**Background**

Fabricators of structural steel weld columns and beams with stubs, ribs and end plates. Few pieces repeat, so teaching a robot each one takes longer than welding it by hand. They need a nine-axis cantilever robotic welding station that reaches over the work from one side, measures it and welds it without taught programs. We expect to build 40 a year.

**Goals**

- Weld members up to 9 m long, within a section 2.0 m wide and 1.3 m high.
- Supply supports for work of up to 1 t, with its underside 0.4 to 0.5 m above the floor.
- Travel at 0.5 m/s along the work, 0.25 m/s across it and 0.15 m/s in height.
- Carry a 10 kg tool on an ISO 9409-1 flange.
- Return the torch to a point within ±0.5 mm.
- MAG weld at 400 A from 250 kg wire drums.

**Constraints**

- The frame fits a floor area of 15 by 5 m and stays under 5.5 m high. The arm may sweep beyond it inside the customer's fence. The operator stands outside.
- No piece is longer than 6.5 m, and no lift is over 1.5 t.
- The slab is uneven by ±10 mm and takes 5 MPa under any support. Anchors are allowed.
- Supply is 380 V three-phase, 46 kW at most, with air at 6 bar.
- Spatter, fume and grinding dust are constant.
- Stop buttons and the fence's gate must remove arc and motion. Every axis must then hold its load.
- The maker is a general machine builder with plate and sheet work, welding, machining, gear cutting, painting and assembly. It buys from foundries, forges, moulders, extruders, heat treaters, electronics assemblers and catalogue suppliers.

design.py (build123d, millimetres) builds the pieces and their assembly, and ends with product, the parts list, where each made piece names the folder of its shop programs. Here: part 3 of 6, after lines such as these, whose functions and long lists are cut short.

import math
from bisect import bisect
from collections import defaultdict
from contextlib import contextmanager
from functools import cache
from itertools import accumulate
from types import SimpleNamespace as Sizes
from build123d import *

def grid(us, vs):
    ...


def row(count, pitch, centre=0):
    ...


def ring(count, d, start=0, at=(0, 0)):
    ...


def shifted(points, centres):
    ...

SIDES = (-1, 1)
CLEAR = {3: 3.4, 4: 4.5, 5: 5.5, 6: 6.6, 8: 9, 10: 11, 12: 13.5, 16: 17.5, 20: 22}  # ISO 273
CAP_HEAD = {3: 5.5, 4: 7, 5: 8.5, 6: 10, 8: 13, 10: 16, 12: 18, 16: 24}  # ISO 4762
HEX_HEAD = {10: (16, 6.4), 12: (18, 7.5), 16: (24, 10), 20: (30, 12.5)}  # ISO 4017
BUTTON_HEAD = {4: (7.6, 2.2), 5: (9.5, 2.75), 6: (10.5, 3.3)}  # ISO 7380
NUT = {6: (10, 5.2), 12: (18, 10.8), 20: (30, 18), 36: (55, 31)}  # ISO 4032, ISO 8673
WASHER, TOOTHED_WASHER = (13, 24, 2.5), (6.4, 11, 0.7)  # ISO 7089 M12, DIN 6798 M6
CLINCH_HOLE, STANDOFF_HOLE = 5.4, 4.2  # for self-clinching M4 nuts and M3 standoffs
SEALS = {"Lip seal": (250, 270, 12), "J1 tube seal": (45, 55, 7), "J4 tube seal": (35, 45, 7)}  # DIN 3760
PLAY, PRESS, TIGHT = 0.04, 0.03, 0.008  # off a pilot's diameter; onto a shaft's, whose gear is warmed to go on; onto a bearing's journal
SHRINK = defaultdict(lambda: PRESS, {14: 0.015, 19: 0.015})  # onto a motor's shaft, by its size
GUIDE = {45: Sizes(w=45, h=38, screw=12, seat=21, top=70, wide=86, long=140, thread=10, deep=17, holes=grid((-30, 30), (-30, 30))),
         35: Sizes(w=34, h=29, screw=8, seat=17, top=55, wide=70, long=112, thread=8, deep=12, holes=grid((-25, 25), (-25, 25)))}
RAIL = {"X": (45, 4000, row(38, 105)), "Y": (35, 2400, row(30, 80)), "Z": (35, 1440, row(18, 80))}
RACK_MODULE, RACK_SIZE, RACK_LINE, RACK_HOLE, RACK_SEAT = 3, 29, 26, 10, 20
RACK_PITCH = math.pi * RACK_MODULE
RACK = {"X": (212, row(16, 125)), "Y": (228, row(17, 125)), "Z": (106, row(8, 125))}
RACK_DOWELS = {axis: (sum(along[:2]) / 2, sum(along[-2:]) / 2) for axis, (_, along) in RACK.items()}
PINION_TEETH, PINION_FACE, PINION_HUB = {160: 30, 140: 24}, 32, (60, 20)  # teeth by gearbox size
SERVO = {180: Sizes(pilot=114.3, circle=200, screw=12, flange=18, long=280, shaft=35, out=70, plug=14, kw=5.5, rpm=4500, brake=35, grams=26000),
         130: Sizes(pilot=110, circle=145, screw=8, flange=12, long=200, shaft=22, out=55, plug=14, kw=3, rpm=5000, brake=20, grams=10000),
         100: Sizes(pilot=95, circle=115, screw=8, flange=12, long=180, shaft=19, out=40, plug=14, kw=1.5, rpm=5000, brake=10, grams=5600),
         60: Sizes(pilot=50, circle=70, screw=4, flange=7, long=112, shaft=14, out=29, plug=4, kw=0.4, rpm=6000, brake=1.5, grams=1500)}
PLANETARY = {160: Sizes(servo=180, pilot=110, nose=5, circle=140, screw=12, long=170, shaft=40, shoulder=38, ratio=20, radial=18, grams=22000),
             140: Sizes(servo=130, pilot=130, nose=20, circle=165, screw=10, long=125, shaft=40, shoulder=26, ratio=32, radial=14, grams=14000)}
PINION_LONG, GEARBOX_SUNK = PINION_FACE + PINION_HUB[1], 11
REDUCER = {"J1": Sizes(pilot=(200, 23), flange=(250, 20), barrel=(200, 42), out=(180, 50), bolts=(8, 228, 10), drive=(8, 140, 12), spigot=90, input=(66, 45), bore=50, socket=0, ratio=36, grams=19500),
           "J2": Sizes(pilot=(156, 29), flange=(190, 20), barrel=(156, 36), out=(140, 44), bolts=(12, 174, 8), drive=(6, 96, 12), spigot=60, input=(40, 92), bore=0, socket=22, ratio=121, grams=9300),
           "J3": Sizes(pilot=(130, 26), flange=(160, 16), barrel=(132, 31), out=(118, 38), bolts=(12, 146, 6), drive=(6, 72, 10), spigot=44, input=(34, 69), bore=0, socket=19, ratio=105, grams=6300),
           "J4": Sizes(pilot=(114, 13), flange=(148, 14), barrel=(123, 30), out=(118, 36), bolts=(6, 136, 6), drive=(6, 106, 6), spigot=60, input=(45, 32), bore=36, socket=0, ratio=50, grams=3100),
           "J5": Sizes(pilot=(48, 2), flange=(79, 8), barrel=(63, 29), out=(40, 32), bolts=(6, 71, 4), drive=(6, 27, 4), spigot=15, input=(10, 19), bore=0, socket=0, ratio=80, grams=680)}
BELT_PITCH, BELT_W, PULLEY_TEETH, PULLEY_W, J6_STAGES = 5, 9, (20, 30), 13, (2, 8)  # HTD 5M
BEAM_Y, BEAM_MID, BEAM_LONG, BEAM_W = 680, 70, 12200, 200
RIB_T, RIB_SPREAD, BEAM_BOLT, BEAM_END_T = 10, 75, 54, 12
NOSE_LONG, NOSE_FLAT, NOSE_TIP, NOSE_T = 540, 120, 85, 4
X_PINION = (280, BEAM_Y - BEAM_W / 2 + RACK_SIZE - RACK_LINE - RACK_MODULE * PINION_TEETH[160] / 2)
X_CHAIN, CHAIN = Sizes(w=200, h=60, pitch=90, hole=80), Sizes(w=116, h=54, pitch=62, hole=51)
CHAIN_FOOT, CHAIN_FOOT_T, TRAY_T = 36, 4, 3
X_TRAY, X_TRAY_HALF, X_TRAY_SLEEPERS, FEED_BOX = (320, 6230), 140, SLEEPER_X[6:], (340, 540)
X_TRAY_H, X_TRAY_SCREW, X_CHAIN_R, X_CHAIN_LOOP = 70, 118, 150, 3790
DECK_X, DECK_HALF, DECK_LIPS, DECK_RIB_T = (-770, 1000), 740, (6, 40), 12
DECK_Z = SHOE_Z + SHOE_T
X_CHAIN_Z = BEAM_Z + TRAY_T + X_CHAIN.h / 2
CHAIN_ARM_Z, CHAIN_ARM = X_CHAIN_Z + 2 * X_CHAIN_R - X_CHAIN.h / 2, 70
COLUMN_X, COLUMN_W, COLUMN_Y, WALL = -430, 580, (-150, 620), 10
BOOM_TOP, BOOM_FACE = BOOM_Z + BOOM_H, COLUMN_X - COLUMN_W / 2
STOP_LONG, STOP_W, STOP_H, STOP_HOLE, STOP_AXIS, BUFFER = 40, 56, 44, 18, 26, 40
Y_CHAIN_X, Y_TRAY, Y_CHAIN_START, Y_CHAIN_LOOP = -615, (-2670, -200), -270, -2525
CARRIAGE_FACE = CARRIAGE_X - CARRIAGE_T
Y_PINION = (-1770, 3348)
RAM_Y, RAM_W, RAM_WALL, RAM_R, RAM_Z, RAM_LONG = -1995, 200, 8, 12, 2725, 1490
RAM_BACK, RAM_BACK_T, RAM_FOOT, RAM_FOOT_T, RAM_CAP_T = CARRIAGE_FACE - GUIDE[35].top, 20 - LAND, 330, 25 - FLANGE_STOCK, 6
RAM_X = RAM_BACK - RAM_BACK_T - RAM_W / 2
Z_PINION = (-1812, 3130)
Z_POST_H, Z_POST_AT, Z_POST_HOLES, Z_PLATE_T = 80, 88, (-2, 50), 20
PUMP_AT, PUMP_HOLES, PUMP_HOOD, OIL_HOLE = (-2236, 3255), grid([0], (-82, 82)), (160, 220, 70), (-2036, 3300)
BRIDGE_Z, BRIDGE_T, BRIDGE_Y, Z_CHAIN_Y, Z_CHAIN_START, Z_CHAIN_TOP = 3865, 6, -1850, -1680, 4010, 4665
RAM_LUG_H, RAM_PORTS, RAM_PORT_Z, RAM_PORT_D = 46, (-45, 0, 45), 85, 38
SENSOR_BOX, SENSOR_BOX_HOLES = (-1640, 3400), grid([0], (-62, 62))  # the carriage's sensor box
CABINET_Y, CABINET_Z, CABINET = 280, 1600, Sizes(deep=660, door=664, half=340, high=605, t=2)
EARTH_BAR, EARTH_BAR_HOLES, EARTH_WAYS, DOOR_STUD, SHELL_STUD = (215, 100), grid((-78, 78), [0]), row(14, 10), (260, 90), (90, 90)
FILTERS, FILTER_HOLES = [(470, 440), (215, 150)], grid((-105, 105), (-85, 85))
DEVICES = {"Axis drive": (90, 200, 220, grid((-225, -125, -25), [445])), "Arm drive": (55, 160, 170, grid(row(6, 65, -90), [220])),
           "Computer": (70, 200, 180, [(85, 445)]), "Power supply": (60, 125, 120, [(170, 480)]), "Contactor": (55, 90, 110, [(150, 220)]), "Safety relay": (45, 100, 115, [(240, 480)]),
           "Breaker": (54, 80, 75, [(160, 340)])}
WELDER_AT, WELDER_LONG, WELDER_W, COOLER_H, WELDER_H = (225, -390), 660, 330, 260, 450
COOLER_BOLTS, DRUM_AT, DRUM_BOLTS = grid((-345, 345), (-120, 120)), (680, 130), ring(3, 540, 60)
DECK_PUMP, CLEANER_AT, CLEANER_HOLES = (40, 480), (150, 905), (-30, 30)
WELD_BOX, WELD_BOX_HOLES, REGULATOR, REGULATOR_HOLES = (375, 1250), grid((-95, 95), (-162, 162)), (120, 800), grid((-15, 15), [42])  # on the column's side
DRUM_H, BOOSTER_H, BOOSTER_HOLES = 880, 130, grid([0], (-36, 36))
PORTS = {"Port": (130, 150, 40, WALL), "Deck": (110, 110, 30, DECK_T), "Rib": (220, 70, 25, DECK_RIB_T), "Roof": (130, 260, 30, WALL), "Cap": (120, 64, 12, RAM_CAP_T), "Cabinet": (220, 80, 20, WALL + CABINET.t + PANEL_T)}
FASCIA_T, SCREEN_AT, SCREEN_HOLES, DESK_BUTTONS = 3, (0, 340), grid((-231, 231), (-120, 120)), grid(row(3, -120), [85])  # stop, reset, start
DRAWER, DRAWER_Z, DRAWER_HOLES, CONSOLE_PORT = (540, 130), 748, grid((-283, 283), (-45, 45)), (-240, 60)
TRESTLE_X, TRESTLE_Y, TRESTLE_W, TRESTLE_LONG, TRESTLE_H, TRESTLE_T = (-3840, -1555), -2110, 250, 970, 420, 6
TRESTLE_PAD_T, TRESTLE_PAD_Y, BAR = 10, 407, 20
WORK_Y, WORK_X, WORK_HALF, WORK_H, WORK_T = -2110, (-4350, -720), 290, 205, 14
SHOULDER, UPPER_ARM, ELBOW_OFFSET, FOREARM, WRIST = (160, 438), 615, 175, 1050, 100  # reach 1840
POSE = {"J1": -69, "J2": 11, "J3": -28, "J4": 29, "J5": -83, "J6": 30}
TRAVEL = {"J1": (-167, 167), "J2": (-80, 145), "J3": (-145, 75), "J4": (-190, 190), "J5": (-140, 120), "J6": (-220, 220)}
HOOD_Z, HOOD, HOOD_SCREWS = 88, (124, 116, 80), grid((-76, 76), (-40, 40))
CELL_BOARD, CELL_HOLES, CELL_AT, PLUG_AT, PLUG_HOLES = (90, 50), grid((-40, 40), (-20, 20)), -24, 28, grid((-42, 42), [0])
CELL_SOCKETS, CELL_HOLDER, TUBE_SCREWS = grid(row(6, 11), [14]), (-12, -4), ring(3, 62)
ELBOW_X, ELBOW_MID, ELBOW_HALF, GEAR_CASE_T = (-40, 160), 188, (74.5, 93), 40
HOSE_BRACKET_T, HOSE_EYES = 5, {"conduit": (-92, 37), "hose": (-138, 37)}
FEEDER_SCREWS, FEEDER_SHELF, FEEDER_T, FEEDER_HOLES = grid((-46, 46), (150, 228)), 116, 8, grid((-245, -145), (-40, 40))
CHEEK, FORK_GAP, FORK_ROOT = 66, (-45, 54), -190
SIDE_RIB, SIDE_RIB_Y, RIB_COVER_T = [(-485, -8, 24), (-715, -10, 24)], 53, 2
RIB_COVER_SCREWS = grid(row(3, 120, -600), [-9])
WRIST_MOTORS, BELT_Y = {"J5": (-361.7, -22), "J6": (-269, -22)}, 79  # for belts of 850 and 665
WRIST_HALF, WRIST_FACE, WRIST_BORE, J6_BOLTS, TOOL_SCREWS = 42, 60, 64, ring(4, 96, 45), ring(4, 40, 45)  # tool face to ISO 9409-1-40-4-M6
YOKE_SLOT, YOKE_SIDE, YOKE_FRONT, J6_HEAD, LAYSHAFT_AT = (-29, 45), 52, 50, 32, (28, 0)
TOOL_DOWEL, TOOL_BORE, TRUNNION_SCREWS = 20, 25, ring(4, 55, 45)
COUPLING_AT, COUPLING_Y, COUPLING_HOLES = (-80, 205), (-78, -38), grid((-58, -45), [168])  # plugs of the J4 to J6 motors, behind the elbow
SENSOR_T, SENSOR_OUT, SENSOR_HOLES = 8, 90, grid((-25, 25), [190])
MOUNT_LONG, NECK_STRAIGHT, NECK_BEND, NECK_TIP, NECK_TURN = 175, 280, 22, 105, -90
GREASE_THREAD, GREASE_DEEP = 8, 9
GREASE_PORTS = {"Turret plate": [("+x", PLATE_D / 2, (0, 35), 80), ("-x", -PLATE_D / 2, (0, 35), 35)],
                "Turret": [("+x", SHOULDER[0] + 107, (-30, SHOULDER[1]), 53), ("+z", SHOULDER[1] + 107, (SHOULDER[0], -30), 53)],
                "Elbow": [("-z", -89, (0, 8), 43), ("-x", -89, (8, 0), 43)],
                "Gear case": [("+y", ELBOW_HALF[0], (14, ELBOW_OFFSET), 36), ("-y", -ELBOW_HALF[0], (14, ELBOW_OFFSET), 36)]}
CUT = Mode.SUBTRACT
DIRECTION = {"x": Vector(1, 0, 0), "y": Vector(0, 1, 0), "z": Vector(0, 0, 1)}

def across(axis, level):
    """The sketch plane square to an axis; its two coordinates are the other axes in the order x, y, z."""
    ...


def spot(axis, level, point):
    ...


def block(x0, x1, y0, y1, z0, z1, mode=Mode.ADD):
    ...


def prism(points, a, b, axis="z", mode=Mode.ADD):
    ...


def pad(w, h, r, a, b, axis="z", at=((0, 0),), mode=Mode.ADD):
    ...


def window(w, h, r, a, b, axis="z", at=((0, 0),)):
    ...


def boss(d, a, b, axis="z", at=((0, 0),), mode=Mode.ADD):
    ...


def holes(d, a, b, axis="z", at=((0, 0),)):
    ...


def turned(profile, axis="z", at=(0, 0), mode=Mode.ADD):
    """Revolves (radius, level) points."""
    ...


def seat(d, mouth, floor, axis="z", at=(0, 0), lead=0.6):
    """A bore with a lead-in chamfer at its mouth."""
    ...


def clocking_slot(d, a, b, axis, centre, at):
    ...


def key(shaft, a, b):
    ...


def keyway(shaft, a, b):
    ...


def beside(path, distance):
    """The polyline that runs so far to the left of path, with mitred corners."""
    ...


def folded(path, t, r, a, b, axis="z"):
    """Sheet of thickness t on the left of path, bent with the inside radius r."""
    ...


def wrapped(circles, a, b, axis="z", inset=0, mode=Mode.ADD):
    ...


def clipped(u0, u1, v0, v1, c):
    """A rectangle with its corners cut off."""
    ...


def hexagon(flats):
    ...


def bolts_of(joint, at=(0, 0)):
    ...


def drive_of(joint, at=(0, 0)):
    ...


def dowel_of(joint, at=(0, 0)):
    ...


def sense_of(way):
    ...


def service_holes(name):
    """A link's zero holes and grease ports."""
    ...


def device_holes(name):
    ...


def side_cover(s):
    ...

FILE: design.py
def make_j5_cover():
    return side_cover(-1)


def make_j6_cover():
    return side_cover(1)


def make_rib_cover():
    with BuildPart() as part:
        wrapped(SIDE_RIB, -RIB_COVER_T / 2, RIB_COVER_T / 2, "y", 4)
        holes(CLEAR[4], -RIB_COVER_T, RIB_COVER_T, "y", RIB_COVER_SCREWS)
    return part.part


def make_wrist():
    with BuildPart() as part:
        boss(2 * WRIST_HALF, -WRIST_HALF, YOKE_SIDE, "y")
        block(0, WRIST_FACE, -WRIST_HALF, YOKE_SIDE, -WRIST_HALF, WRIST_HALF)
        block(-WRIST_HALF, YOKE_FRONT, *YOKE_SLOT, -WRIST_HALF, WRIST_HALF, CUT)
        seat(WRIST_BORE, WRIST_FACE, YOKE_FRONT - 1, "x")
        window(YOKE_SLOT[1], J6_HEAD + 2, 5, YOKE_FRONT - 1, WRIST_FACE, "x", [(YOKE_SLOT[1] / 2, 0)])
        seat(42, YOKE_SIDE, 0, "y")  # the outer ring of bearing 6806 floats in it
        seat(REDUCER["J5"].spigot, -WRIST_HALF, 0, "y")
        holes(CLEAR[4], -WRIST_HALF, 0, "y", drive_of("J5"))
        clocking_slot(4, -WRIST_HALF, 0, "y", (0, 0), *dowel_of("J5"))
        holes(4, YOKE_FRONT - 4, WRIST_FACE, "x", J6_BOLTS)
        service_holes("Wrist")
    return part.part


def make_trunnion():  # carries the wrist's bearing outside; the outer rings of the J6 shaft's two slide in, with 0.2 of end play
    pilot, nose, end = (44 - PLAY) / 2, (30 + TIGHT) / 2, YOKE_SLOT[1] - CHEEK
    with BuildPart() as part:
        turned([(8.5, 6), (32, 6), (32, 0), (pilot, 0), (pilot, -11), (pilot - 1, -12), (16.5, -12), (16.5, end + 7), (nose, end + 7), (nose, end + 0.5), (nose - 0.5, end), (8.5, end)])
        seat(19, 6, 0.8, lead=0.4)
        seat(19, end, end + 5, lead=0.4)
        holes(CLEAR[4], 0, 6, at=TRUNNION_SCREWS)
    return part.part


def make_j6_shaft():  # a flat at each end carries the torque
    r, collar, end = (10 + TIGHT) / 2, YOKE_SLOT[1], BELT_Y + PULLEY_W
    with BuildPart() as part:
        turned([(0, 30), (4.5, 30), (4.98, 30.5), (4.98, collar - 2), (6.2, collar - 2), (6.2, collar), (r, collar), (r, CHEEK + 6), (4.98, CHEEK + 6), (4.98, end - 0.5), (4.5, end), (0, end)])
        block(4, 6, -6, 6, 30, collar - 3, CUT)
        block(4, 6, -6, 6, BELT_Y, end, CUT)
    return part.part


def make_plug_hood():
    (w, h, deep), t = HOOD, 2
    with BuildPart() as part:
        folded([(0, -86), (0, t - w / 2), (t - deep, t - w / 2), (t - deep, w / 2 - t), (0, w / 2 - t), (0, 86)], t, t, 5 - h / 2, h / 2 - 5)
        folded([(-1, t - h / 2), (t - deep, t - h / 2), (t - deep, h / 2 - t), (-1, h / 2 - t)], t, t, 5 - w / 2, w / 2 - 5, "y")
        holes(CLEAR[5], -t, 0, "x", HOOD_SCREWS)
        window(68, 30, 3, -deep, t - deep, "x", [(0, PLUG_AT)])
        holes(CLINCH_HOLE, -deep, t - deep, "x", shifted(PLUG_HOLES, [(0, PLUG_AT)]))
        window(30, 68, 3, 0, h / 2, at=[(-deep / 2, 0)])
        holes(CLINCH_HOLE, 0, h / 2, at=[(-deep / 2, y) for y, _ in PLUG_HOLES])
        holes(STANDOFF_HOLE, -deep, t - deep, "x", shifted(CELL_HOLES, [(0, CELL_AT)]))
    return part.part


def make_cell_board():  # keeps the count of six encoders at most
    with BuildPart() as part:
        block(-CELL_BOARD[0] / 2, CELL_BOARD[0] / 2, -CELL_BOARD[1] / 2, CELL_BOARD[1] / 2, 0, 1.6)
        holes(3.2, 0, 1.6, at=CELL_HOLES)
        holes(2.64, 0, 1.6, at=shifted([(-23.24, 6), (23.24, -6)], [CELL_HOLDER]))
    return part.part


def make_hose_bracket():
    t = HOSE_BRACKET_T
    with BuildPart() as part:
        folded([(63, -22), (0, -22), (0, 18)], t, 7.5, -168, 26, "x")
        block(-66, 26, -t, 70, -30, -14, CUT)
        holes(CLEAR[6], -t, 0, "y", grid((-14, 14), [0]))
        holes(RAM_PORT_D, -22 - t, -22, at=list(HOSE_EYES.values()))
    return part.part


def make_feeder_bracket():
    under = FEEDER_SHELF - FEEDER_T
    with BuildPart() as part:
        folded([(-220, under), (0, under), (0, 255)], FEEDER_T, 12, -65, 65, "y")
        window(64, 90, 28, -FEEDER_T, 0, "x", [(0, ELBOW_OFFSET + 10)])
        holes(CLEAR[6], -FEEDER_T, 0, "x", FEEDER_SCREWS)
        holes(4, -FEEDER_T, 0, "x", COUPLING_HOLES)
        holes(CLEAR[6], under, FEEDER_SHELF, at=shifted(FEEDER_HOLES, [(-ELBOW_X[0], 0)]))
    return part.part


def make_sensor_bracket():
    with BuildPart() as part:
        folded([(-36, 0), (SENSOR_OUT, 0), (SENSOR_OUT, 205)], SENSOR_T, 12, -36, 36, "y")
        holes(TOOL_BORE, 0, SENSOR_T)
        holes(CLEAR[6], 0, SENSOR_T, at=TOOL_SCREWS)
        clocking_slot(6, 0, SENSOR_T, "z", (0, 0), (0, TOOL_DOWEL))
        holes(CLEAR[5], SENSOR_OUT - SENSOR_T, SENSOR_OUT, "x", SENSOR_HOLES)
    return part.part


# ================================================================ bought parts
def shank(d, length):
    return [(d / 2, 0), (d / 2, 0.5 - length), (d / 2 - 0.5, -length), (0, -length)]


def make_cap_screw(d, length):
    with BuildPart() as part:
        turned([(0, d), (CAP_HEAD[d] / 2 - d / 10, d), (CAP_HEAD[d] / 2, 0.9 * d), (CAP_HEAD[d] / 2, 0), *shank(d, length)])
        prism(hexagon(0.8 * d), 0.45 * d, d, mode=CUT)
    return part.part


def make_button_screw(d, length):
    head, high = BUTTON_HEAD[d]
    with BuildPart() as part:
        turned([(0, high), (0.25 * head, high), (0.45 * head, 0.4 * high), (head / 2, 0.15 * high), (head / 2, 0), *shank(d, length)])
        prism(hexagon(0.6 * d), 0.4 * high, high, mode=CUT)
    return part.part


def make_bolt(d, length):
    with BuildPart() as part:
        prism(hexagon(HEX_HEAD[d][0]), 0, HEX_HEAD[d][1])
        turned([(0, 0), *shank(d, length)])
    return part.part


def make_set_screw(d, length):
    with BuildPart() as part:
        turned([(0, 0), *shank(d, length)])
        prism(hexagon(d / 2), -2, 0, mode=CUT)
    return part.part


def make_nut(d, thin=False):
    with BuildPart() as part:
        prism(hexagon(NUT[d][0]), 0, d / 2 if thin else NUT[d][1])
        holes(d, 0, NUT[d][1])
    return part.part


def make_sleeve(bore, d, high):
    with BuildPart() as part:
        boss(d, 0, high)
        holes(bore, 0, high)
    return part.part


def make_pillar():
    with BuildPart() as part:
        prism(hexagon(5.5), 0, 10)
        boss(3, -5, 0)
        holes(3, 3, 10)
    return part.part


def make_clinch_nut():
    with BuildPart() as part:
        turned([(2, -0.9), (CLINCH_HOLE / 2, -0.9), (CLINCH_HOLE / 2, 0), (3.95, 0), (3.95, 2), (2, 2)])
    return part.part


def make_pin(d, long):
    with BuildPart() as part:
        boss(d, 0, long)
        chamfer(part.edges().filter_by(GeomType.CIRCLE), 0.6)
    return part.part


def make_dowel(d, long):
    return make_pin(d + 0.01, long)  # m6


def make_grease_fitting(head):
    """A nipple or a relief plug; its taper thread is tight 2 short of the hexagon."""
    with BuildPart() as part:
        boss(GREASE_THREAD, -6, 2)
        prism(hexagon(9), 2, 5)
        turned([(0, 5), (2.5, 5), (2.5, head - 3), (3.25, head - 2), (2, head), (0, head)])
    return part.part


def make_lip_seal(name):
    """Open toward the grease on z = 0; the shaft presses its lip back by a seventh of the lip's thickness."""
    bore, d, high = SEALS[name]
    with BuildPart() as part:
        turned([((bore + u * (d - bore)) / 2, v * high) for u, v in ((1, 0), (1, 1), (0.1, 1), (-0.05, 0.35), (-0.05, 0.15), (0.3, 0.15), (0.4, 0.75), (0.7, 0.75), (0.7, 0))])
    return part.part


def make_core_plug():  # sold 0.3 oversize and drawn as driven home
    with BuildPart() as part:
        turned([(0, 0), (20.5, 0), (21.04, 0.5), (21.04, 6), (19.8, 6), (19.8, 1.2), (0, 1.2)])
    return part.part


def rail_section(g, play=0):
    side = [(g.w / 2 + play, -play), (g.w / 2 + play, g.h - 20), (g.w / 2 - 5 + play, g.h - 15), (g.w / 2 - 5 + play, g.h - 11), (g.w / 2 + play, g.h - 6), (g.w / 2 + play, g.h + play)]
    return side + [(-y, z) for y, z in side[::-1]]


def make_rail(axis):
    size, long, along = RAIL[axis]
    g = GUIDE[size]
    with BuildPart() as part:
        prism(rail_section(g), -long / 2, long / 2, "x")
        holes(CLEAR[g.screw], 0, g.h, at=grid(along, [0]))
        holes(CAP_HEAD[g.screw] + 1.5, g.seat, g.h, at=grid(along, [0]))
    return part.part

def make_guide_block(size):
    g = GUIDE[size]
    with BuildPart() as part:
        block(16 - g.long / 2, g.long / 2 - 16, -g.wide / 2, g.wide / 2, 8, g.top)
        block(-g.long / 2, g.long / 2, 2 - g.wide / 2, g.wide / 2 - 2, 8, g.top - 6)  # end caps with seals and scrapers
        prism(rail_section(g, 0.03), -g.long, g.long, "x", CUT)
        holes(g.thread, g.top - g.deep, g.top, at=g.holes)
    return part.part


def make_rack(axis):
    count, along = RACK[axis]
    m, p, lean = RACK_MODULE, RACK_PITCH, math.tan(math.radians(20))
    root, half, end = RACK_LINE - 1.25 * m, p / 4 - 0.04, count * p / 2 - 0.1
    tooth = [(-half - 1.25 * m * lean, root), (-half + m * lean, RACK_SIZE), (half - m * lean, RACK_SIZE), (half + 1.25 * m * lean, root)]
    with BuildPart() as part:
        prism([(-end, 0), (-end, root), *shifted(tooth, grid(row(count, p), [0])), (end, root), (end, 0)], 0, RACK_SIZE)
        holes(CLEAR[8], 0, RACK_SIZE, at=grid(along, [RACK_HOLE]))
        holes(14, RACK_SEAT, RACK_SIZE, at=grid(along, [RACK_HOLE]))
        holes(8, 0, RACK_SIZE, at=grid(RACK_DOWELS[axis], [RACK_HOLE]))
    return part.part


def rotor_profile(m, play=0):
    """Journals, magnet drum, brake disc and encoder disc."""
    r, gap = (m.shaft + SHRINK[m.shaft]) / 2 + play, 15 * play
    profile = [(r, 0)]
    for big, near, far in ((0.3, 0.14, 0.56), (0.36, 0.64, 0.67), (0.2, 0.88, 0.9)):
        profile += [(r, gap - near * m.long), (big * m.pilot + gap, gap - near * m.long), (big * m.pilot + gap, -gap - far * m.long), (r, -gap - far * m.long)]
    return [(0, m.out), (r - 0.5, m.out), (r, m.out - 0.5), *profile[1:-1], (0, profile[-1][1])]


def make_servo(size):
    m, half = SERVO[size], size / 2
    relief = size - (m.circle / 2 - CAP_HEAD[m.screw] / 2 - 1) * math.sqrt(2)
    with BuildPart() as part:
        pad(size, size, size / 16, -m.flange, 0)
        boss(m.pilot - PLAY, 0, 3)
        prism(clipped(-half, half, -half, half, relief), -0.6 * m.long, -m.flange)  # stator
        prism(clipped(1 - half, half - 1, 1 - half, half - 1, relief), -0.8 * m.long, -0.6 * m.long)  # brake
        turned([(0, -0.8 * m.long), (0.42 * size, -0.8 * m.long), (0.4 * size, 4 - m.long), (0.4 * size - 4, -m.long), (0, -m.long)])  # encoder
        block(half - 2, half + m.plug, -size / 6, size / 6, -0.78 * m.long, -0.58 * m.long)  # keyed socket for power, brake and encoder; on size 60 the outlet of its flying lead
        holes(CLEAR[m.screw], -m.flange, 0, at=ring(4, m.circle, 45))
        turned(rotor_profile(m, 0.03), mode=CUT)
    return part.part


def make_rotor(size):
    m = SERVO[size]
    with BuildPart() as part:
        turned(rotor_profile(m))
        key(m.shaft, 0.4 * m.out, m.out - 1)
    return part.part


def carrier_profile(g, play=0):
    end, r = g.shoulder + PINION_LONG - 1, (g.shaft + PRESS) / 2
    return [(0, end), (r - 0.5, end), (r, end - 0.5), (r, g.shoulder), (r + 5 + play, g.shoulder), (r + 5 + play, play - 20), (40 + play, play - 20), (40 + play, -45 - play), (0, -45 - play)]


def sun_profile(g, play=0):
    r, mouth = SERVO[g.servo].shaft / 2 + 9 + play, 5 - g.long - play
    return [(0, 20 * play - 45.5), (r, 20 * play - 45.5), (r, mouth), (0, mouth)]


def make_planetary(size):
    g = PLANETARY[size]
    m = SERVO[g.servo]
    with BuildPart() as part:
        boss(size, -g.long, 0)
        boss(g.pilot - PLAY, 0, g.nose)  # holds the front bearing
        if g.circle > size:
            pad(size + 2, size + 2, 8, -22, 0)
        pad(g.servo, g.servo, 8, -g.long, 35 - g.long)
        holes(m.pilot, -g.long, 4 - g.long)
        holes(m.shaft + 10, -g.long, 6 - g.long)
        turned(carrier_profile(g, 0.03), mode=CUT)
        turned(sun_profile(g, 0.03), mode=CUT)
        holes(g.screw, -22, 0, at=ring(4, g.circle, 45))
        holes(m.screw, -g.long, 22 - g.long, at=ring(4, m.circle, 45))
    return part.part


def make_planetary_input(size):
    g = PLANETARY[size]
    m = SERVO[g.servo]
    with BuildPart() as part:
        turned(sun_profile(g))
        holes(m.shaft + 2 * PRESS, -g.long, m.out + 2 - g.long)
        keyway(m.shaft, -g.long, m.out + 2 - g.long)
    return part.part


def make_planetary_output(size):
    g = PLANETARY[size]
    end = g.shoulder + PINION_LONG - 1
    with BuildPart() as part:
        turned(carrier_profile(g))
        key(g.shaft, g.shoulder + 2, end - 2)
        holes(10, end - 22, end)
    return part.part


def output_profile(g, play=0):
    """The output with its main bearing's shoulder."""
    (d, top), rear = g.out, 3 - play
    r, race = d / 2 + play, d / 2 - 6 + play
    return [(0, top), (r, top), (r, 18 - play), (race - 4, 18 - play), (race - 4, 12 + play), (race, 12 + play), (race, rear), (0, rear)]


def input_profile(g, play=0):
    """The input shaft with its crank gear or wave generator."""
    (d, long), front = g.input, 2.5 + 20 * play
    r, cam = (d + PRESS * bool(g.bore)) / 2 + play, d / 2 + 6 + play
    return [(0, front), (cam, front), (cam, -1 - play), (r, -1 - play), (r, 0.5 - long), (r - 0.5, -long), (0, -long)]


def make_reducer(joint):
    g = REDUCER[joint]
    with BuildPart() as part:
        boss(g.pilot[0] - (0.15 if joint == "J1" else PLAY), -g.pilot[1], 0)
        boss(g.flange[0], 0, g.flange[1])
        boss(g.barrel[0] - PLAY, 0, g.barrel[1])
        turned(output_profile(g, 0.03), mode=CUT)
        turned(input_profile(g, 0.03), mode=CUT)
        holes(CLEAR[g.bolts[2]], 0, g.flange[1], at=bolts_of(joint))
    return part.part


def make_reducer_output(joint):
    g = REDUCER[joint]
    top, r = g.out[1], (g.spigot - PLAY) / 2
    with BuildPart() as part:
        turned(output_profile(g))
        turned([(0, top), (r, top), (r, top + 3.4), (r - 0.6, top + 4), (0, top + 4)])
        if joint == "J5":
            holes(4, top - 7, top, at=dowel_of(joint))
        else:
            boss(5, top, top + 5, at=dowel_of(joint))
        if g.bore:
            holes(g.bore, 0, top + 4)
        holes(g.drive[2], top - 1.75 * g.drive[2] - 1, top, at=drive_of(joint))
    return part.part


def make_reducer_input(joint):
    g = REDUCER[joint]
    d, long = g.input
    with BuildPart() as part:
        turned(input_profile(g))
        if g.bore:
            holes(g.bore, -long, 5)
            key(d, 1 - long, 15 - long)
        elif g.socket:
            holes(g.socket + SHRINK[g.socket] + PRESS, -long, 52 - long)
            keyway(g.socket, -long, 52 - long)
        else:
            block(4, d, -d, d, -long, PULLEY_W + 1 - long, CUT)
    return part.part


def flange_profile(play=0):
    """The J6 output with its ring gear and its bearing's race."""
    return [(0, 63 - play), (36 + play, 63 - play), (36 + play, 74 + play), (30 + play, 74 + play), (30 + play, 86 + play), (25 + play, 86 + play), (25 + play, WRIST), (0, WRIST)]


def bevel_profile(play=0):
    return [(0, 27.5 - play), (11 + play, 27.5 - play), (11 + play, 34 + play), (8 + play, 34 + play), (8 + play, 41 + 150 * play), (0, 41 + 150 * play)]


def layshaft_profile(play=0):
    return [(0, 11.5 - play), (14 + play, 11.5 - play), (14 + play, 18 + play), (4 + play, 18 + play), (4 + play, 62.5 + 30 * play), (0, 62.5 + 30 * play)]


def make_j6_reducer():
    """Bevels of 2:1 in the input head turn a layshaft beside the bore, whose pinion drives the output's ring gear at 8:1."""
    with BuildPart() as part:
        boss(80, WRIST_FACE, 92, "x")
        pad(2 * WRIST_HALF, 2 * WRIST_HALF, 8, WRIST_FACE, WRIST_FACE + 8, "x")
        boss(WRIST_BORE - PLAY, WRIST_FACE - 5, WRIST_FACE, "x")
        holes(44, YOKE_FRONT, 64, "x")
        pad(J6_HEAD, J6_HEAD, 5, -J6_HEAD / 2, WRIST_FACE, "x", [LAYSHAFT_AT])
        turned(flange_profile(0.03), "x", mode=CUT)
        turned(bevel_profile(0.03), "y", mode=CUT)
        turned(layshaft_profile(0.03), "x", LAYSHAFT_AT, CUT)
        holes(CLEAR[4], WRIST_FACE, WRIST_FACE + 8, "x", J6_BOLTS)
    return part.part


def make_j6_output():
    with BuildPart() as part:
        turned(flange_profile(), "x")
        turned([(0, 63), (20, 63), (TOOL_BORE / 2, 80), (TOOL_BORE / 2, WRIST), (0, WRIST)], "x", mode=CUT)
        holes(6, WRIST - 12, WRIST, "x", TOOL_SCREWS)
        holes(6, WRIST - 6, WRIST, "x", [(TOOL_DOWEL, 0)])
    return part.part


def flatted_bore(a, b, axis="z"):
    with BuildSketch(across(axis, a)) as sketch:
        Circle(5.02)
        with Locations((9.02, 0)):
            Rectangle(10, 12, mode=CUT)
    extrude(sketch.sketch, b - a, DIRECTION[axis], mode=CUT)


def make_j6_input():
    with BuildPart() as part:
        turned(bevel_profile(), "y")
        flatted_bore(29, 42, "y")
    return part.part


def make_j6_layshaft():
    with BuildPart() as part:
        turned(layshaft_profile(), "x", LAYSHAFT_AT)
    return part.part


def pulley_radius(teeth):
    return teeth * BELT_PITCH / math.tau - 0.57


def make_pulley(teeth):
    r = pulley_radius(teeth)
    with BuildPart() as part:
        boss(2 * r, 1, PULLEY_W - 1)
        holes(3.1, 1, PULLEY_W - 1, at=ring(teeth, 2 * r - 1.2))
        for z in (0, PULLEY_W - 1):
            boss(2 * r + 5, z, z + 1)
        if teeth == PULLEY_TEETH[0]:
            holes(SERVO[60].shaft + SHRINK[SERVO[60].shaft] + PRESS, 0, PULLEY_W)
            keyway(SERVO[60].shaft, 0, PULLEY_W)
        else:
            flatted_bore(0, PULLEY_W)
        holes(4, 0, r, "x", [(0, PULLEY_W / 2)])
    return part.part


def make_belt(joint):
    wheels = [(*WRIST_MOTORS[joint], pulley_radius(PULLEY_TEETH[0])), (0, 0, pulley_radius(PULLEY_TEETH[1]))]
    with BuildPart() as part:
        wrapped(wheels, -BELT_W / 2, BELT_W / 2, "y", -1.6)
        wrapped(wheels, -BELT_W, BELT_W, "y", -0.02, CUT)
    return part.part


def make_buffer(d, long, stud):
    with BuildPart() as part:
        turned([(0, long), (0.3 * d, long), (0.45 * d, 0.8 * long), (d / 2, 0.4 * long), (d / 2, 0), *shank(stud, 16)])
    return part.part


def make_limit_switch(long):
    with BuildPart() as part:
        boss(12, -long, 0)
    return part.part


def make_bellows(b, long):
    """Pleated fabric between two end frames, open toward its guide."""
    frame, count = 4, 2 * round(long / b.pitch)
    folds = []
    for k in range(count + 1):
        x, half, high = frame + (long - 2 * frame) * k / count, b.half - b.fold * (1 - k % 2), b.high - b.fold * (1 - k % 2)
        folds.append(Wire.make_polygon([(x, y, z) for y, z in ((-half, b.low), (-half, high), (half, high), (half, b.low), (half - 2, b.low), (half - 2, high - 2), (2 - half, high - 2), (2 - half, b.low))]))
    wide, tall, inner = max(b.half, b.ears[1][0] + 9), max(b.high, b.ears[1][1] + 9), b.half - b.fold - 3
    with BuildPart() as ends:
        for x in (0, long - frame):
            prism([(-wide, b.low), (-wide, tall), (wide, tall), (wide, b.low), (inner, b.low), (inner, b.high - b.fold - 3), (-inner, b.high - b.fold - 3), (-inner, b.low)], x, x + frame, "x")
        holes(CLEAR[6], 0, long, "x", b.ears)
    with BuildPart() as part:
        add([Solid.make_loft(folds, True), *ends.solids()], clean=False)
    return part.part


CHAINS = {"X": (X_CHAIN, "y", X_CHAIN_R - 1, (-1, 1), [(X_TRAY_SLEEPERS[0] + CHAIN_FOOT / 2, X_CHAIN_Z), (X_CHAIN_LOOP, X_CHAIN_Z), (X_CHAIN_LOOP, X_CHAIN_Z + 2 * X_CHAIN_R), (DECK_X[1] + CHAIN_ARM, X_CHAIN_Z + 2 * X_CHAIN_R)]),
          "Y": (CHAIN, "x", 105, (1, -1), [(Y_CHAIN_START, BOOM_TOP + TRAY_T + CHAIN.h / 2), (Y_CHAIN_LOOP, BOOM_TOP + TRAY_T + CHAIN.h / 2), (Y_CHAIN_LOOP, 3750), (-1960, BRIDGE_Z + BRIDGE_T + CHAIN.h / 2), (BRIDGE_Y, BRIDGE_Z + BRIDGE_T + CHAIN.h / 2)]),
          "Z": (CHAIN, "x", 155, (-1, -1), [(Z_CHAIN_Y, Z_CHAIN_START), (Z_CHAIN_Y, Z_CHAIN_TOP), (RAM_Y, Z_CHAIN_TOP), (RAM_Y, RAM_Z + RAM_LONG + RAM_CAP_T + RAM_LUG_H)])}


@cache
def chain_line(name):
    with BuildLine() as line:
        FilletPolyline(*CHAINS[name][4], radius=CHAINS[name][2])
    return line.wire()


def make_drag_chain(name):
    c, axis, _, feet, _ = CHAINS[name]
    line, half = chain_line(name), c.w / 2
    count = round(line.length / c.pitch)
    pins = [tuple(line @ (k / count))[:2] for k in range(count + 1)]
    with BuildPart() as part:
        prism(beside(pins, c.h / 2) + beside(pins, -c.h / 2)[::-1], -half, half, axis)
        prism(beside(pins, c.h / 2 - 5) + beside(pins, 5 - c.h / 2)[::-1], 6 - half, half - 6, axis, CUT)
        with BuildSketch(across(axis, 6 - half)) as gaps:
            with Locations(*[Location(pins[k], math.degrees(math.atan2((line % (k / count)).Y, (line % (k / count)).X))) for k in range(1, count)]):
                Rectangle(c.pitch / 5, 1.3 * c.h)
        extrude(gaps.sketch, c.w - 12, DIRECTION[axis], mode=CUT)
        for s in SIDES:
            holes(22, s * half, s * (half - 3), axis, pins[1:-1])
        for end, way, side in ((line @ 0, -(line % 0), -feet[0]), (line @ 1, line % 1, feet[1])):
            run = [tuple(end)[:2], tuple(end + way * CHAIN_FOOT)[:2]]
            outer, inner = beside(run, side * c.h / 2), beside(run, side * (c.h / 2 - CHAIN_FOOT_T))
            prism(outer + inner[::-1], -half, half, axis)
            middle, normal = tuple(Vector(outer[0]) + way * CHAIN_FOOT / 2)[:2], spot(axis, 0, (-way.Y, way.X))
            with Locations(*[Plane(spot(axis, s * c.hole, middle), z_dir=normal) for s in SIDES]):
                Cylinder(CLEAR[6] / 2, 20, mode=CUT)
    return part.part


def welder_section(inset=0):
    half, top = WELDER_W / 2 - inset, COOLER_H + WELDER_H - inset
    return [(-half, COOLER_H), (half, COOLER_H), (half, top - 110), (half - 18, top - 45), (half - 65, top), (65 - half, top), (18 - half, top - 45), (-half, top - 110)]


def louvres(z0, count, screws):
    for s in SIDES:
        window(52, 9, 2, s * WELDER_W / 2, s * (WELDER_W / 2 - 4), "y", grid((135, 198, 261), [z0 + 18 * k for k in range(count)]))
        boss(12, s * WELDER_W / 2, s * (WELDER_W / 2 + 3), "y", grid((-290, 0, 312), screws))


def make_cooler():
    with BuildPart() as part:
        block(20 - WELDER_LONG / 2, WELDER_LONG / 2, -WELDER_W / 2, WELDER_W / 2, 0, COOLER_H - 5)
        block(24 - WELDER_LONG / 2, WELDER_LONG / 2 - 4, 4 - WELDER_W / 2, WELDER_W / 2 - 4, 0, COOLER_H)
        pad(WELDER_LONG + 56, 50, 8, 0, 4, at=grid([0], (-120, 120)))
        holes(CLEAR[8], 0, 4, at=COOLER_BOLTS)
        louvres(65, 9, [30])
    return part.part


def make_power_source():
    with BuildPart() as part:
        prism(welder_section(), 20 - WELDER_LONG / 2, WELDER_LONG / 2, "x")
        louvres(COOLER_H + 45, 16, (COOLER_H + 22, COOLER_H + 320))
    return part.part


def make_welder_front():
    x = -WELDER_LONG / 2
    with BuildPart() as part:
        prism(welder_section(), x, x + 20, "x")
        block(x, x + 20, -WELDER_W / 2, WELDER_W / 2, 4, COOLER_H)
        window(220, 110, 8, x, x + 5, "x", [(0, 570)])
        window(240, 8, 2, x, x + 6, "x", grid([0], [*row(6, 18, 420), *row(5, 18, 90)]))
        boss(36, x - 16, x, "x", grid((-100, 0, 100), [315]) + grid((-70, 70), [498]))
        boss(20, x - 16, x, "x", grid((-60, 60), [200]))
    return part.part


def make_wire_drum():
    with BuildPart() as part:
        turned([(0, 0), (285, 0), (285, 6), (250, 6), (250, 620), (255, 620), (255, 645), (48, DRUM_H), (0, DRUM_H)])
        holes(CLEAR[8], 0, 6, at=DRUM_BOLTS)
        holes(6, DRUM_H - 14, DRUM_H, at=BOOSTER_HOLES)
    return part.part


def make_wire_booster():  # pushes the wire into the conduit, so that the feeder on the elbow draws it slack
    with BuildPart() as part:
        pad(60, 90, 8, 0, 5)
        pad(80, 56, 8, 5, BOOSTER_H)
        boss(50, 40, 120, "x", [(0, BOOSTER_H / 2)])  # motor
        holes(CLEAR[6], 0, 5, at=BOOSTER_HOLES)
    return part.part


def make_weld_contactors():
    with BuildPart() as part:
        pad(220, 348, 6, 0, 3, "x")
        pad(250, 300, 10, 0, 140, "x")
        holes(CLEAR[6], 0, 3, "x", WELD_BOX_HOLES)
    return part.part


def make_air_regulator():
    with BuildPart() as part:
        block(0, 3, -25, 25, 0, 52)
        block(0, 56, -25, 25, -20, 20)
        turned([(0, -95), (12, -95), (20, -85), (20, 0), (14, 0), (14, 34), (0, 34)], at=(31, 0))  # bowl and knob
        holes(CLEAR[6], 0, 3, "x", REGULATOR_HOLES)
    return part.part


def make_touch_panel():
    with BuildPart() as part:
        pad(480, 330, 6, -4, 0, "x")
        pad(438, 288, 4, 0, 50, "x")
        holes(CLEAR[4], -4, 0, "x", SCREEN_HOLES)
    return part.part


def make_keyboard_drawer():
    w, h = DRAWER
    with BuildPart() as part:
        pad(w, h, 3, 0, 355, "x")
        pad(w + 46, h, 3, -3, 0, "x")
        pad(60, 100, 16, -w / 2, w / 2, "y", [(-30, 0)])
        pad(90, 16, 6, -72, -60, "x")  # handle
        holes(CLEAR[4], -3, 0, "x", DRAWER_HOLES)
    return part.part


def make_motor_couplings():
    face = ELBOW_X[0] - FEEDER_T
    with BuildPart() as part:
        block(face - 4, face, -65, COUPLING_Y[1], 160, 190)
        block(face - 54, face, *COUPLING_Y, 180, 221)
        holes(CLEAR[4], face - 4, face, "x", COUPLING_HOLES)
    return part.part


def make_feed_box():
    with BuildPart() as part:
        pad(FEED_BOX[1] - FEED_BOX[0], 2 * X_TRAY_SCREW + 24, 10, 0, 110, at=[(sum(FEED_BOX) / 2, 0)])
        pad(150, 24, 4, 0, 3, at=grid([X_TRAY_SLEEPERS[0] - 60], (-X_TRAY_SCREW, X_TRAY_SCREW)))
        holes(CLEAR[6], 0, 3, at=grid(X_TRAY_SLEEPERS[:1], (-X_TRAY_SCREW, X_TRAY_SCREW)))
    return part.part


def make_sensor_box():
    with BuildPart() as part:
        pad(30, 138, 6, -4, 0, "x")
        pad(30, 110, 4, -25, 0, "x")
        holes(CLEAR[4], -4, 0, "x", SENSOR_BOX_HOLES)
    return part.part


def make_earth_bar():
    with BuildPart() as part:
        block(0, 7, -85, 85, -5, 5)
        holes(CLEAR[4], 0, 7, "x", EARTH_BAR_HOLES)
        boss(6, 7, 10, "x", grid(EARTH_WAYS, [0]))  # terminal screws
    return part.part


def make_door_seal():  # the cabinet's rim squeezes it from 6 to 4
    with BuildPart() as part:
        block(-6, 0, CABINET.t - CABINET.half, CABINET.half - CABINET.t, -5, 5)
    return part.part


def make_work_clamp():  # screwed tight on the lower edge of the work's flange
    with BuildPart() as part:
        pad(76, 70, 12, -15, 15, "x", [(0, 5)])
        block(-15, 15, -WORK_T, 18, -2, 40, CUT)
        turned([(0, 0), (12, 0), (12, 5), (6, 5), (6, 70), (0, 70)], "y", (0, 25))  # screw and pad
        boss(6, -35, 35, "x", [(62, 25)])  # tommy bar
        boss(26, -70, -30)  # cable socket
    return part.part


def make_port_grommet(name):
    w, h, r, wall = PORTS[name]
    with BuildPart() as part:
        pad(w, h, r, -wall - 2, 0)
        pad(w + 12, h + 12, r + 6, 0, 3)
        window(w - 6, h - 6, r - 3, -wall - 2, 3)
    return part.part


def make_hose_grommet():
    r = RAM_PORT_D / 2
    with BuildPart() as part:
        turned([(r - 1.8, 3), (r + 3, 3), (r + 3, 0), (r, 0), (r, -RAM_WALL - 1), (r - 1.8, -RAM_WALL - 1)])
    return part.part


def make_oil_pump():
    with BuildPart() as part:
        pad(100, 184, 8, 0, 5)
        pad(100, 70, 8, 5, 130, at=[(0, -35)])
        boss(96, -2, 68, "y", [(0, 76)])
        holes(CLEAR[6], 0, 5, at=PUMP_HOLES)
    return part.part


def make_torch_cleaner():
    with BuildPart() as part:
        pad(100, 76, 6, -8, 0, "y")
        block(-190, -45, -60, 0, -30, 30)
        pad(130, 112, 8, -115, 0, "y", [(-250, 0)])
        boss(24, 56, 66, at=[(-280, -70), (-222, -70)])  # reamer and spray nozzle
        holes(CLEAR[8], -8, 0, "y", grid(CLEANER_HOLES, [0]))
    return part.part


def make_line_camera():
    with BuildPart() as part:
        block(0, 6, -280, 280, -30, 30)
        pad(80, 90, 10, -240, 240, "y", [(46, 0)])
        holes(40, -45, -39, at=grid([46], (-190, 0, 190)))
        holes(CLEAR[8], 0, 6, "x", grid((-260, 260), [0]))
    return part.part


def make_device(name):
    w, h, deep, _ = DEVICES[name]
    with BuildPart() as part:
        block(0, 3, -w / 2, w / 2, -h / 2 - 14, h / 2 + 14)
        block(3, deep, -w / 2, w / 2, -h / 2, h / 2)
        pad(w / 2, h / 4, 2, deep, deep + 12, "x", grid([0], (-h / 4, h / 4)))  # keyed sockets
        if name == "Axis drive":
            pad(56, 20, 3, deep, deep + 18, "x")  # holder of the encoder's AA cell
        holes(CLEAR[4], 0, 3, "x", device_holes(name))
    return part.part


def make_filter_fan():
    with BuildPart() as part:
        pad(235, 195, 10, -14, 0, "y")
        pad(166, 136, 10, 0, 45, "y")
        window(180, 8, 2, -14, -8, "y", grid([0], row(9, 17)))
        holes(CLEAR[4], -14, 0, "y", FILTER_HOLES)
    return part.part


def make_stop_button():
    with BuildPart() as part:
        turned([(0, -40), (11, -40), (11, 0), (15, 0), (15, 10), (9, 10), (9, 18), (20, 18), (20, 26), (12, 31), (0, 31)])
    return part.part


def make_push_button():
    with BuildPart() as part:
        turned([(0, -40), (11, -40), (11, 0), (15, 0), (15, 10), (11.5, 10), (11.5, 13), (0, 13)])
    return part.part


def make_base_socket():
    with BuildPart() as part:
        pad(96, 38, 4, -4, 0, "x")
        pad(72, 36, 6, -50, -4, "x")
        pad(66, 28, 3, 0, 20, "x")
        holes(CLEAR[4], -4, 0, "x", PLUG_HOLES)
    return part.part


def make_wire_feeder():
    with BuildPart() as part:
        pad(170, 210, 14, -62, 62, "y", [(-195, FEEDER_SHELF + 105)])
        boss(76, 62, 130, "y", [(-205, 200)])  # motor
        boss(40, -110, -90, "x", [(0, ELBOW_OFFSET)])  # torch socket
        window(136, 170, 8, -62, -60, "y", [(-195, FEEDER_SHELF + 105)])
        holes(6, FEEDER_SHELF, FEEDER_SHELF + 14, at=FEEDER_HOLES)
    return part.part


def make_torch_mount():
    spigot, end = (TOOL_BORE - PLAY) / 2, -SENSOR_T - 4
    with BuildPart() as part:
        turned([(10.5, end), (spigot, end), (spigot, 0), (38, 0), (40, 6), (40, 80), (34, 92), (34, 125), (22, 150), (22, MOUNT_LONG), (12, MOUNT_LONG), (12, MOUNT_LONG - 20), (0, MOUNT_LONG - 20), (0, 30), (10.5, 30)])
        holes(CLEAR[6], 0, 10, at=TOOL_SCREWS)
        holes(11, 10, MOUNT_LONG, at=TOOL_SCREWS)
        holes(6, 0, 8, at=[(0, TOOL_DOWEL)])
    return part.part


def neck_tip():
    lean = math.radians(NECK_BEND)
    return Vector(NECK_TIP * math.sin(lean), 0, NECK_STRAIGHT + NECK_TIP * math.cos(lean))


def make_torch_neck():
    tip = neck_tip()
    with BuildPart() as part:
        with BuildLine() as spine:
            FilletPolyline((0, 0, 0), (0, 0, NECK_STRAIGHT), tip, radius=120)
        with BuildSketch():
            Circle(11)
        sweep(path=spine.line)
        turned([(0, -18), (12, -18), (12, 0), (23, 0), (25, 4), (25, 30), (16, 42), (0, 42)])  # union nut
        with Locations(Plane(tip, z_dir=Vector(0, 0, NECK_STRAIGHT) - tip)):
            Cone(11.5, 14, 70, align=(Align.CENTER, Align.CENTER, Align.MIN))  # gas nozzle
            Cylinder(8, 40, mode=CUT)
            Cylinder(3, 24, align=(Align.CENTER, Align.CENTER, Align.MIN))  # contact tip
    return part.part


def make_seam_finder():
    with BuildPart() as part:
        prism([(-53, 175), (53, 175), (53, 320), (20, 350), (-53, 350)], 0, 34, "x")
        holes(22, 346, 350, at=grid([17], (-35, 0)))
        holes(5, 0, 10, "x", SENSOR_HOLES)
    return part.part


def make_workpiece():
    (x0, x1), half, t = WORK_X, WORK_HALF, WORK_T
    with BuildPart() as part:
        block(x0, x1, -half, half, WORK_H / 2 - 5, WORK_H / 2 + 5)
        for s, reach in ((-1, 745), (1, 560)):
            block(x0, x1, s * half, s * (half - t), 0, WORK_H)
            block(-2720, -2390, s * half, s * reach, WORK_H / 2 - 5, WORK_H / 2 + 5)
            for x in (-2720, -2390 - t):
                block(x, x + t, 0, s * reach, 0, WORK_H)
            prism([(x1 - 150, -20), (x1, -42), (x1, 315), (x1 - 60, 315), (x1 - 150, 260)], s * half, s * (half - t), "y")
        for x in (-3325, -1990, -1130):
            block(x, x + t, -half, half, 0, WORK_H)
        block(-2730, -2720, -660, -510, 15, WORK_H - 8)
        block(x0 - 20, x0, -375, 335, 0, WORK_H + 5)
        block(x1, x1 + 30, -450, 420, -42, 315)
    return part.part


# ================================================================ where each copy sits, what it moves with, and its step of assembly
PLACES, BODIES, JOINS, ORDER, JOINTS, COUPLES, SLINGS, STOPS, PLUGS = defaultdict(list), defaultdict(list), [], [], [], [], [], [], {}
NOW = Sizes(body="track", frame=Location(), steps=ORDER, groups=0)
AIM = {"+z": Rot(0, 0, 0), "-z": Rot(180, 0, 0), "+y": Rot(-90, 0, 0), "-y": Rot(90, 0, 0), "+x": Rot(0, 90, 0), "-x": Rot(0, -90, 0)}
HALF_TURN = Rot(0, 0, 180)
BASE = Pos(RAM_X, RAM_Y, RAM_Z - RAM_FOOT_T) * Rot(0, 0, 90) * Rot(180, 0, 0)
TURRET = BASE * Rot(0, 0, POSE["J1"])
UPPER = TURRET * Pos(SHOULDER[0], 0, SHOULDER[1]) * Rot(0, POSE["J2"], 0)
ELBOW = UPPER * Pos(0, 0, UPPER_ARM) * Rot(0, POSE["J3"], 0)
FORE = ELBOW * Pos(FOREARM, 0, ELBOW_OFFSET) * Rot(POSE["J4"], 0, 0)
HAND = FORE * Rot(0, POSE["J5"], 0)
TOOL = HAND * Pos(WRIST, 0, 0) * AIM["+x"] * Rot(0, 0, POSE["J6"])
NECK = TOOL * Pos(0, 0, SENSOR_T + MOUNT_LONG) * Rot(0, 0, NECK_TURN)


def point(frame, *p):
    return [round(v, 3) for v in (frame * Pos(*p)).position]


def heading(frame, way):
    way = DIRECTION[way[1]] * sense_of(way) if isinstance(way, str) else Vector(way).normalized()
    return [round(v, 7) for v in (frame * Pos(way)).position - frame.position]


def laid(origin, along, up):
    return Location(Plane(origin, x_dir=heading(Location(), along), z_dir=heading(Location(), up)))


@contextmanager
def on(body=None, frame=None):
    before = NOW.body, NOW.frame
    NOW.body, NOW.frame = body or NOW.body, NOW.frame if frame is None else frame
    yield
    NOW.body, NOW.frame = before


@contextmanager
def group(name, way="+z", travel=300):
    """What is built aside, then put in as one."""
    NOW.groups += 1
    name, outer, NOW.steps = f"{name} {NOW.groups}", NOW.steps, []
    yield
    outer.append({"group": name, "steps": NOW.steps})
    NOW.steps = outer
    step(["@" + name], way, travel)


def copy(name, place=Location(), body=None):
    PLACES[name].append(NOW.frame * place)
    BODIES[body or NOW.body].append(label := f"{name}-{len(PLACES[name])}")
    return label


def step(labels, way, travel, side=None):
    """side: where it is first passed in from, under something that overhangs."""
    moves = [[round(v * long, 3) for v in heading(NOW.frame, w)] for w, long in ((way, travel), (side, Vector(side).length if isinstance(side, tuple) else 250)) if w]
    NOW.steps.append({"put": labels, **({"path": moves} if side else {"from": heading(NOW.frame, way), "travel": travel})})
    return labels


def put(name, places=Location(), way="+z", travel=200, side=None, **joins):
    many = isinstance(places, list)
    labels = step([copy(name, place) for place in (places if many else [places])], way, travel, side)
    JOINS.extend([label, other, how] for how, others in joins.items() for other in others for label in labels)
    return labels if many else labels[0]


def screws(kind, d, length, way, level, points, side=None, sunk=0):
    return put(f"{kind} M{d}x{length}", [Pos(spot(way[1], level, p)) * AIM[way] for p in points], way, length + sunk + 2, side)


def dowels(d, length, way, level, points, tight_in, travel=None, side=None):
    """Driven in until their tips are at level."""
    put(f"Dowel {d}x{length}", [Pos(spot(way[1], level, p)) * AIM[way] for p in points], way, travel or length + 12, side, press=[tight_in])


def grease_fittings(name, place=Location()):
    for fitting, (way, level, at, _) in zip(("Grease nipple", "Relief plug"), GREASE_PORTS[name]):
        put(fitting, place * Pos(spot(way[1], level, at)) * AIM[way], way, 20)


def earth_stud(way, level, at):
    """Through the cabinet's sheet, which is bare under the washer; the strap's eye lies between the two nuts."""
    with on(frame=NOW.frame * Pos(spot(way[1], level, at)) * AIM[way]):
        screws("Button screw", 6, 16, "-z", -CABINET.t, [(0, 0)])
        put("Toothed washer", travel=20)
        for k in range(2):
            put("Nut M6", Pos(0, 0, TOOTHED_WASHER[2] + k * (NUT[6][1] + 1)), travel=20)


def button(name, place, sheet):
    with on(frame=NOW.frame * place):
        put(name, travel=60)
        put("Button nut", Pos(0, 0, -sheet) * AIM["-z"], "-z", 45)


def hinge(name, moves, way="+z", place=Location()):
    limits = {"range": [end - POSE[name] for end in TRAVEL[name]]} if name in TRAVEL else {}
    JOINTS.append({"name": name, "type": "hinge", "on": NOW.body, "moves": moves, "at": point(NOW.frame * place, 0, 0, 0), "axis": heading(NOW.frame * place, way), **limits})


def slide(name, moves, at, way, limits):
    JOINTS.append({"name": name, "type": "slide", "on": NOW.body, "moves": moves, "at": list(at), "axis": heading(Location(), way), "range": limits})


def couple(follows, drive, between, **how):
    COUPLES.append({"follows": follows, "drive": drive, "between": between, **how})


def servo(axis, size, turn=0, phase=0):
    """The motor with its flange on z = 0 and its shaft along +z."""
    hinge(f"{axis} rotor", f"{axis} rotor", place=Pos(0, 0, -5))
    case, rotor = step([copy(f"Servo {size}", Rot(0, 0, turn)), copy(f"Rotor {size}", Rot(0, 0, phase), f"{axis} rotor")], "-z", SERVO[size].out + 20)
    PLUGS[axis] = Sizes(body=NOW.body, at=NOW.frame * Rot(0, 0, turn) * Pos(size / 2 + SERVO[size].plug, 0, -0.68 * SERVO[size].long), motor=[case, rotor])
    return rotor


def servo_screws(size):
    m = SERVO[size]
    screws("Screw", m.screw, {4: 12, 8: 25, 12: 35}[m.screw], "-z", -m.flange, ring(4, m.circle, 45))


def gearbox(axis, size, wall, rack, sense):
    """Planetary gearbox behind a wall that starts at z = 0; its pinion meets the rack on +x."""
    g, end = PLANETARY[size], PLANETARY[size].shoulder + PINION_LONG
    # On the bench the pinion is warmed to 150 C and slides on without force, which spares the bearings; it then passes through the pilot's bore
    with group("gearbox and pinion", "-z", 250):
        _, sun, shaft = step([copy(f"Gearbox {size}"), copy(f"Gearbox input {size}", body=f"{axis} rotor"), copy(f"Gearbox output {size}", body=f"{axis} pinion")], "-z", 250)
        with on(f"{axis} pinion"):
            pinion = put("X pinion" if axis == "X" else "Pinion", Pos(0, 0, end) * AIM["-z"], travel=60, press=[shaft])
            put("End washer", Pos(0, 0, end), travel=20)
            screws("Bolt", 10, 20, "+z", end + 4, [(0, 0)])
    screws("Screw", g.screw, 35, "+z", wall, ring(4, g.circle, 45), sunk=GEARBOX_SUNK)
    hinge(f"{axis} pinion", f"{axis} pinion", place=Pos(0, 0, -10))
    couple(f"{axis} pinion", axis, [pinion, rack], ratio=sense * 360 / (PINION_TEETH[size] * RACK_PITCH))
    couple(f"{axis} rotor", f"{axis} pinion", [sun, shaft], ratio=g.ratio, unit=True)


def axis_motor(axis, size, frame, turn):
    with on(frame=frame * Pos(0, 0, -PLANETARY[size].long)):
        servo(axis, PLANETARY[size].servo, turn)
        servo_screws(PLANETARY[size].servo)


def reducer(joint, place, link, turn, driver, sense, way):
    """Case, output and input of one reducer."""
    labels = step([copy(f"{joint} reducer", place), copy(f"{joint} output", place * Rot(0, 0, turn), link), copy(f"{joint} input", place, driver)], way, 130)
    couple(driver, joint, [labels[2], labels[1]], ratio=sense * REDUCER[joint].ratio, unit=True)
    return labels[2]


def bearing(name, place, outer_body, inner_body, way):
    return step([copy(f"Bearing {name} outer", place, outer_body), copy(f"Bearing {name} inner", place, inner_body)], way, 70)

def stop_block(place, *buffers):
    with on(frame=NOW.frame * place):
        labels = [put("Stop block", travel=20)]
        screws("Screw", 8, 45, "+z", STOP_H - 9, grid([0], (-STOP_HOLE, STOP_HOLE)))
        return labels + [put("Buffer", Pos(sense_of(way) * STOP_LONG / 2, 0, STOP_AXIS) * AIM[way], way, 20) for way in buffers]


def board(name, place, points, sheet=None):
    """On pillars screwed into a plate, or on standoffs pressed through a 2 mm sheet."""
    with on(frame=NOW.frame * place):
        if sheet:
            put("Standoff", [Pos(*p, -2) for p in points], "-z", 15, press=[sheet])
        else:
            put("Pillar", [Pos(*p, 0) for p in points], travel=10)
        put(name, Pos(0, 0, 10), travel=30)
        screws("Screw", 3, 6, "+z", 11.6, points)


def limit_switch(name, tip, way, nut):
    """Screwed in until its gap is right, and locked by a nut so far behind its tip."""
    put(name, Pos(*tip) * AIM[way], way, 70)
    put("Sensor nut", Pos(*tip) * AIM[way] * Pos(0, 0, -nut), way, nut + 5)


def sign(s, axis):
    return "+-"[s < 0] + axis


X_DRIVE = Pos(*X_PINION, DECK_Z) * AIM["-z"] * Rot(0, 0, -90)
Y_DRIVE = Pos(CARRIAGE_FACE, *Y_PINION) * AIM["+x"] * HALF_TURN
Z_DRIVE = Pos(CARRIAGE_FACE - Z_POST_H - Z_PLATE_T, *Z_PINION) * AIM["+x"] * Rot(0, 0, -90)
CABINET_AT = Pos(COLUMN_X + COLUMN_W / 2, CABINET_Y, CABINET_Z)
CLAMP_AT = Pos(TRESTLE_X[1] + 220, WORK_Y + WORK_HALF, TRESTLE_H + BAR)
NOSE_END = BEAM_LONG / 2 + BEAM_END_T + NOSE_LONG
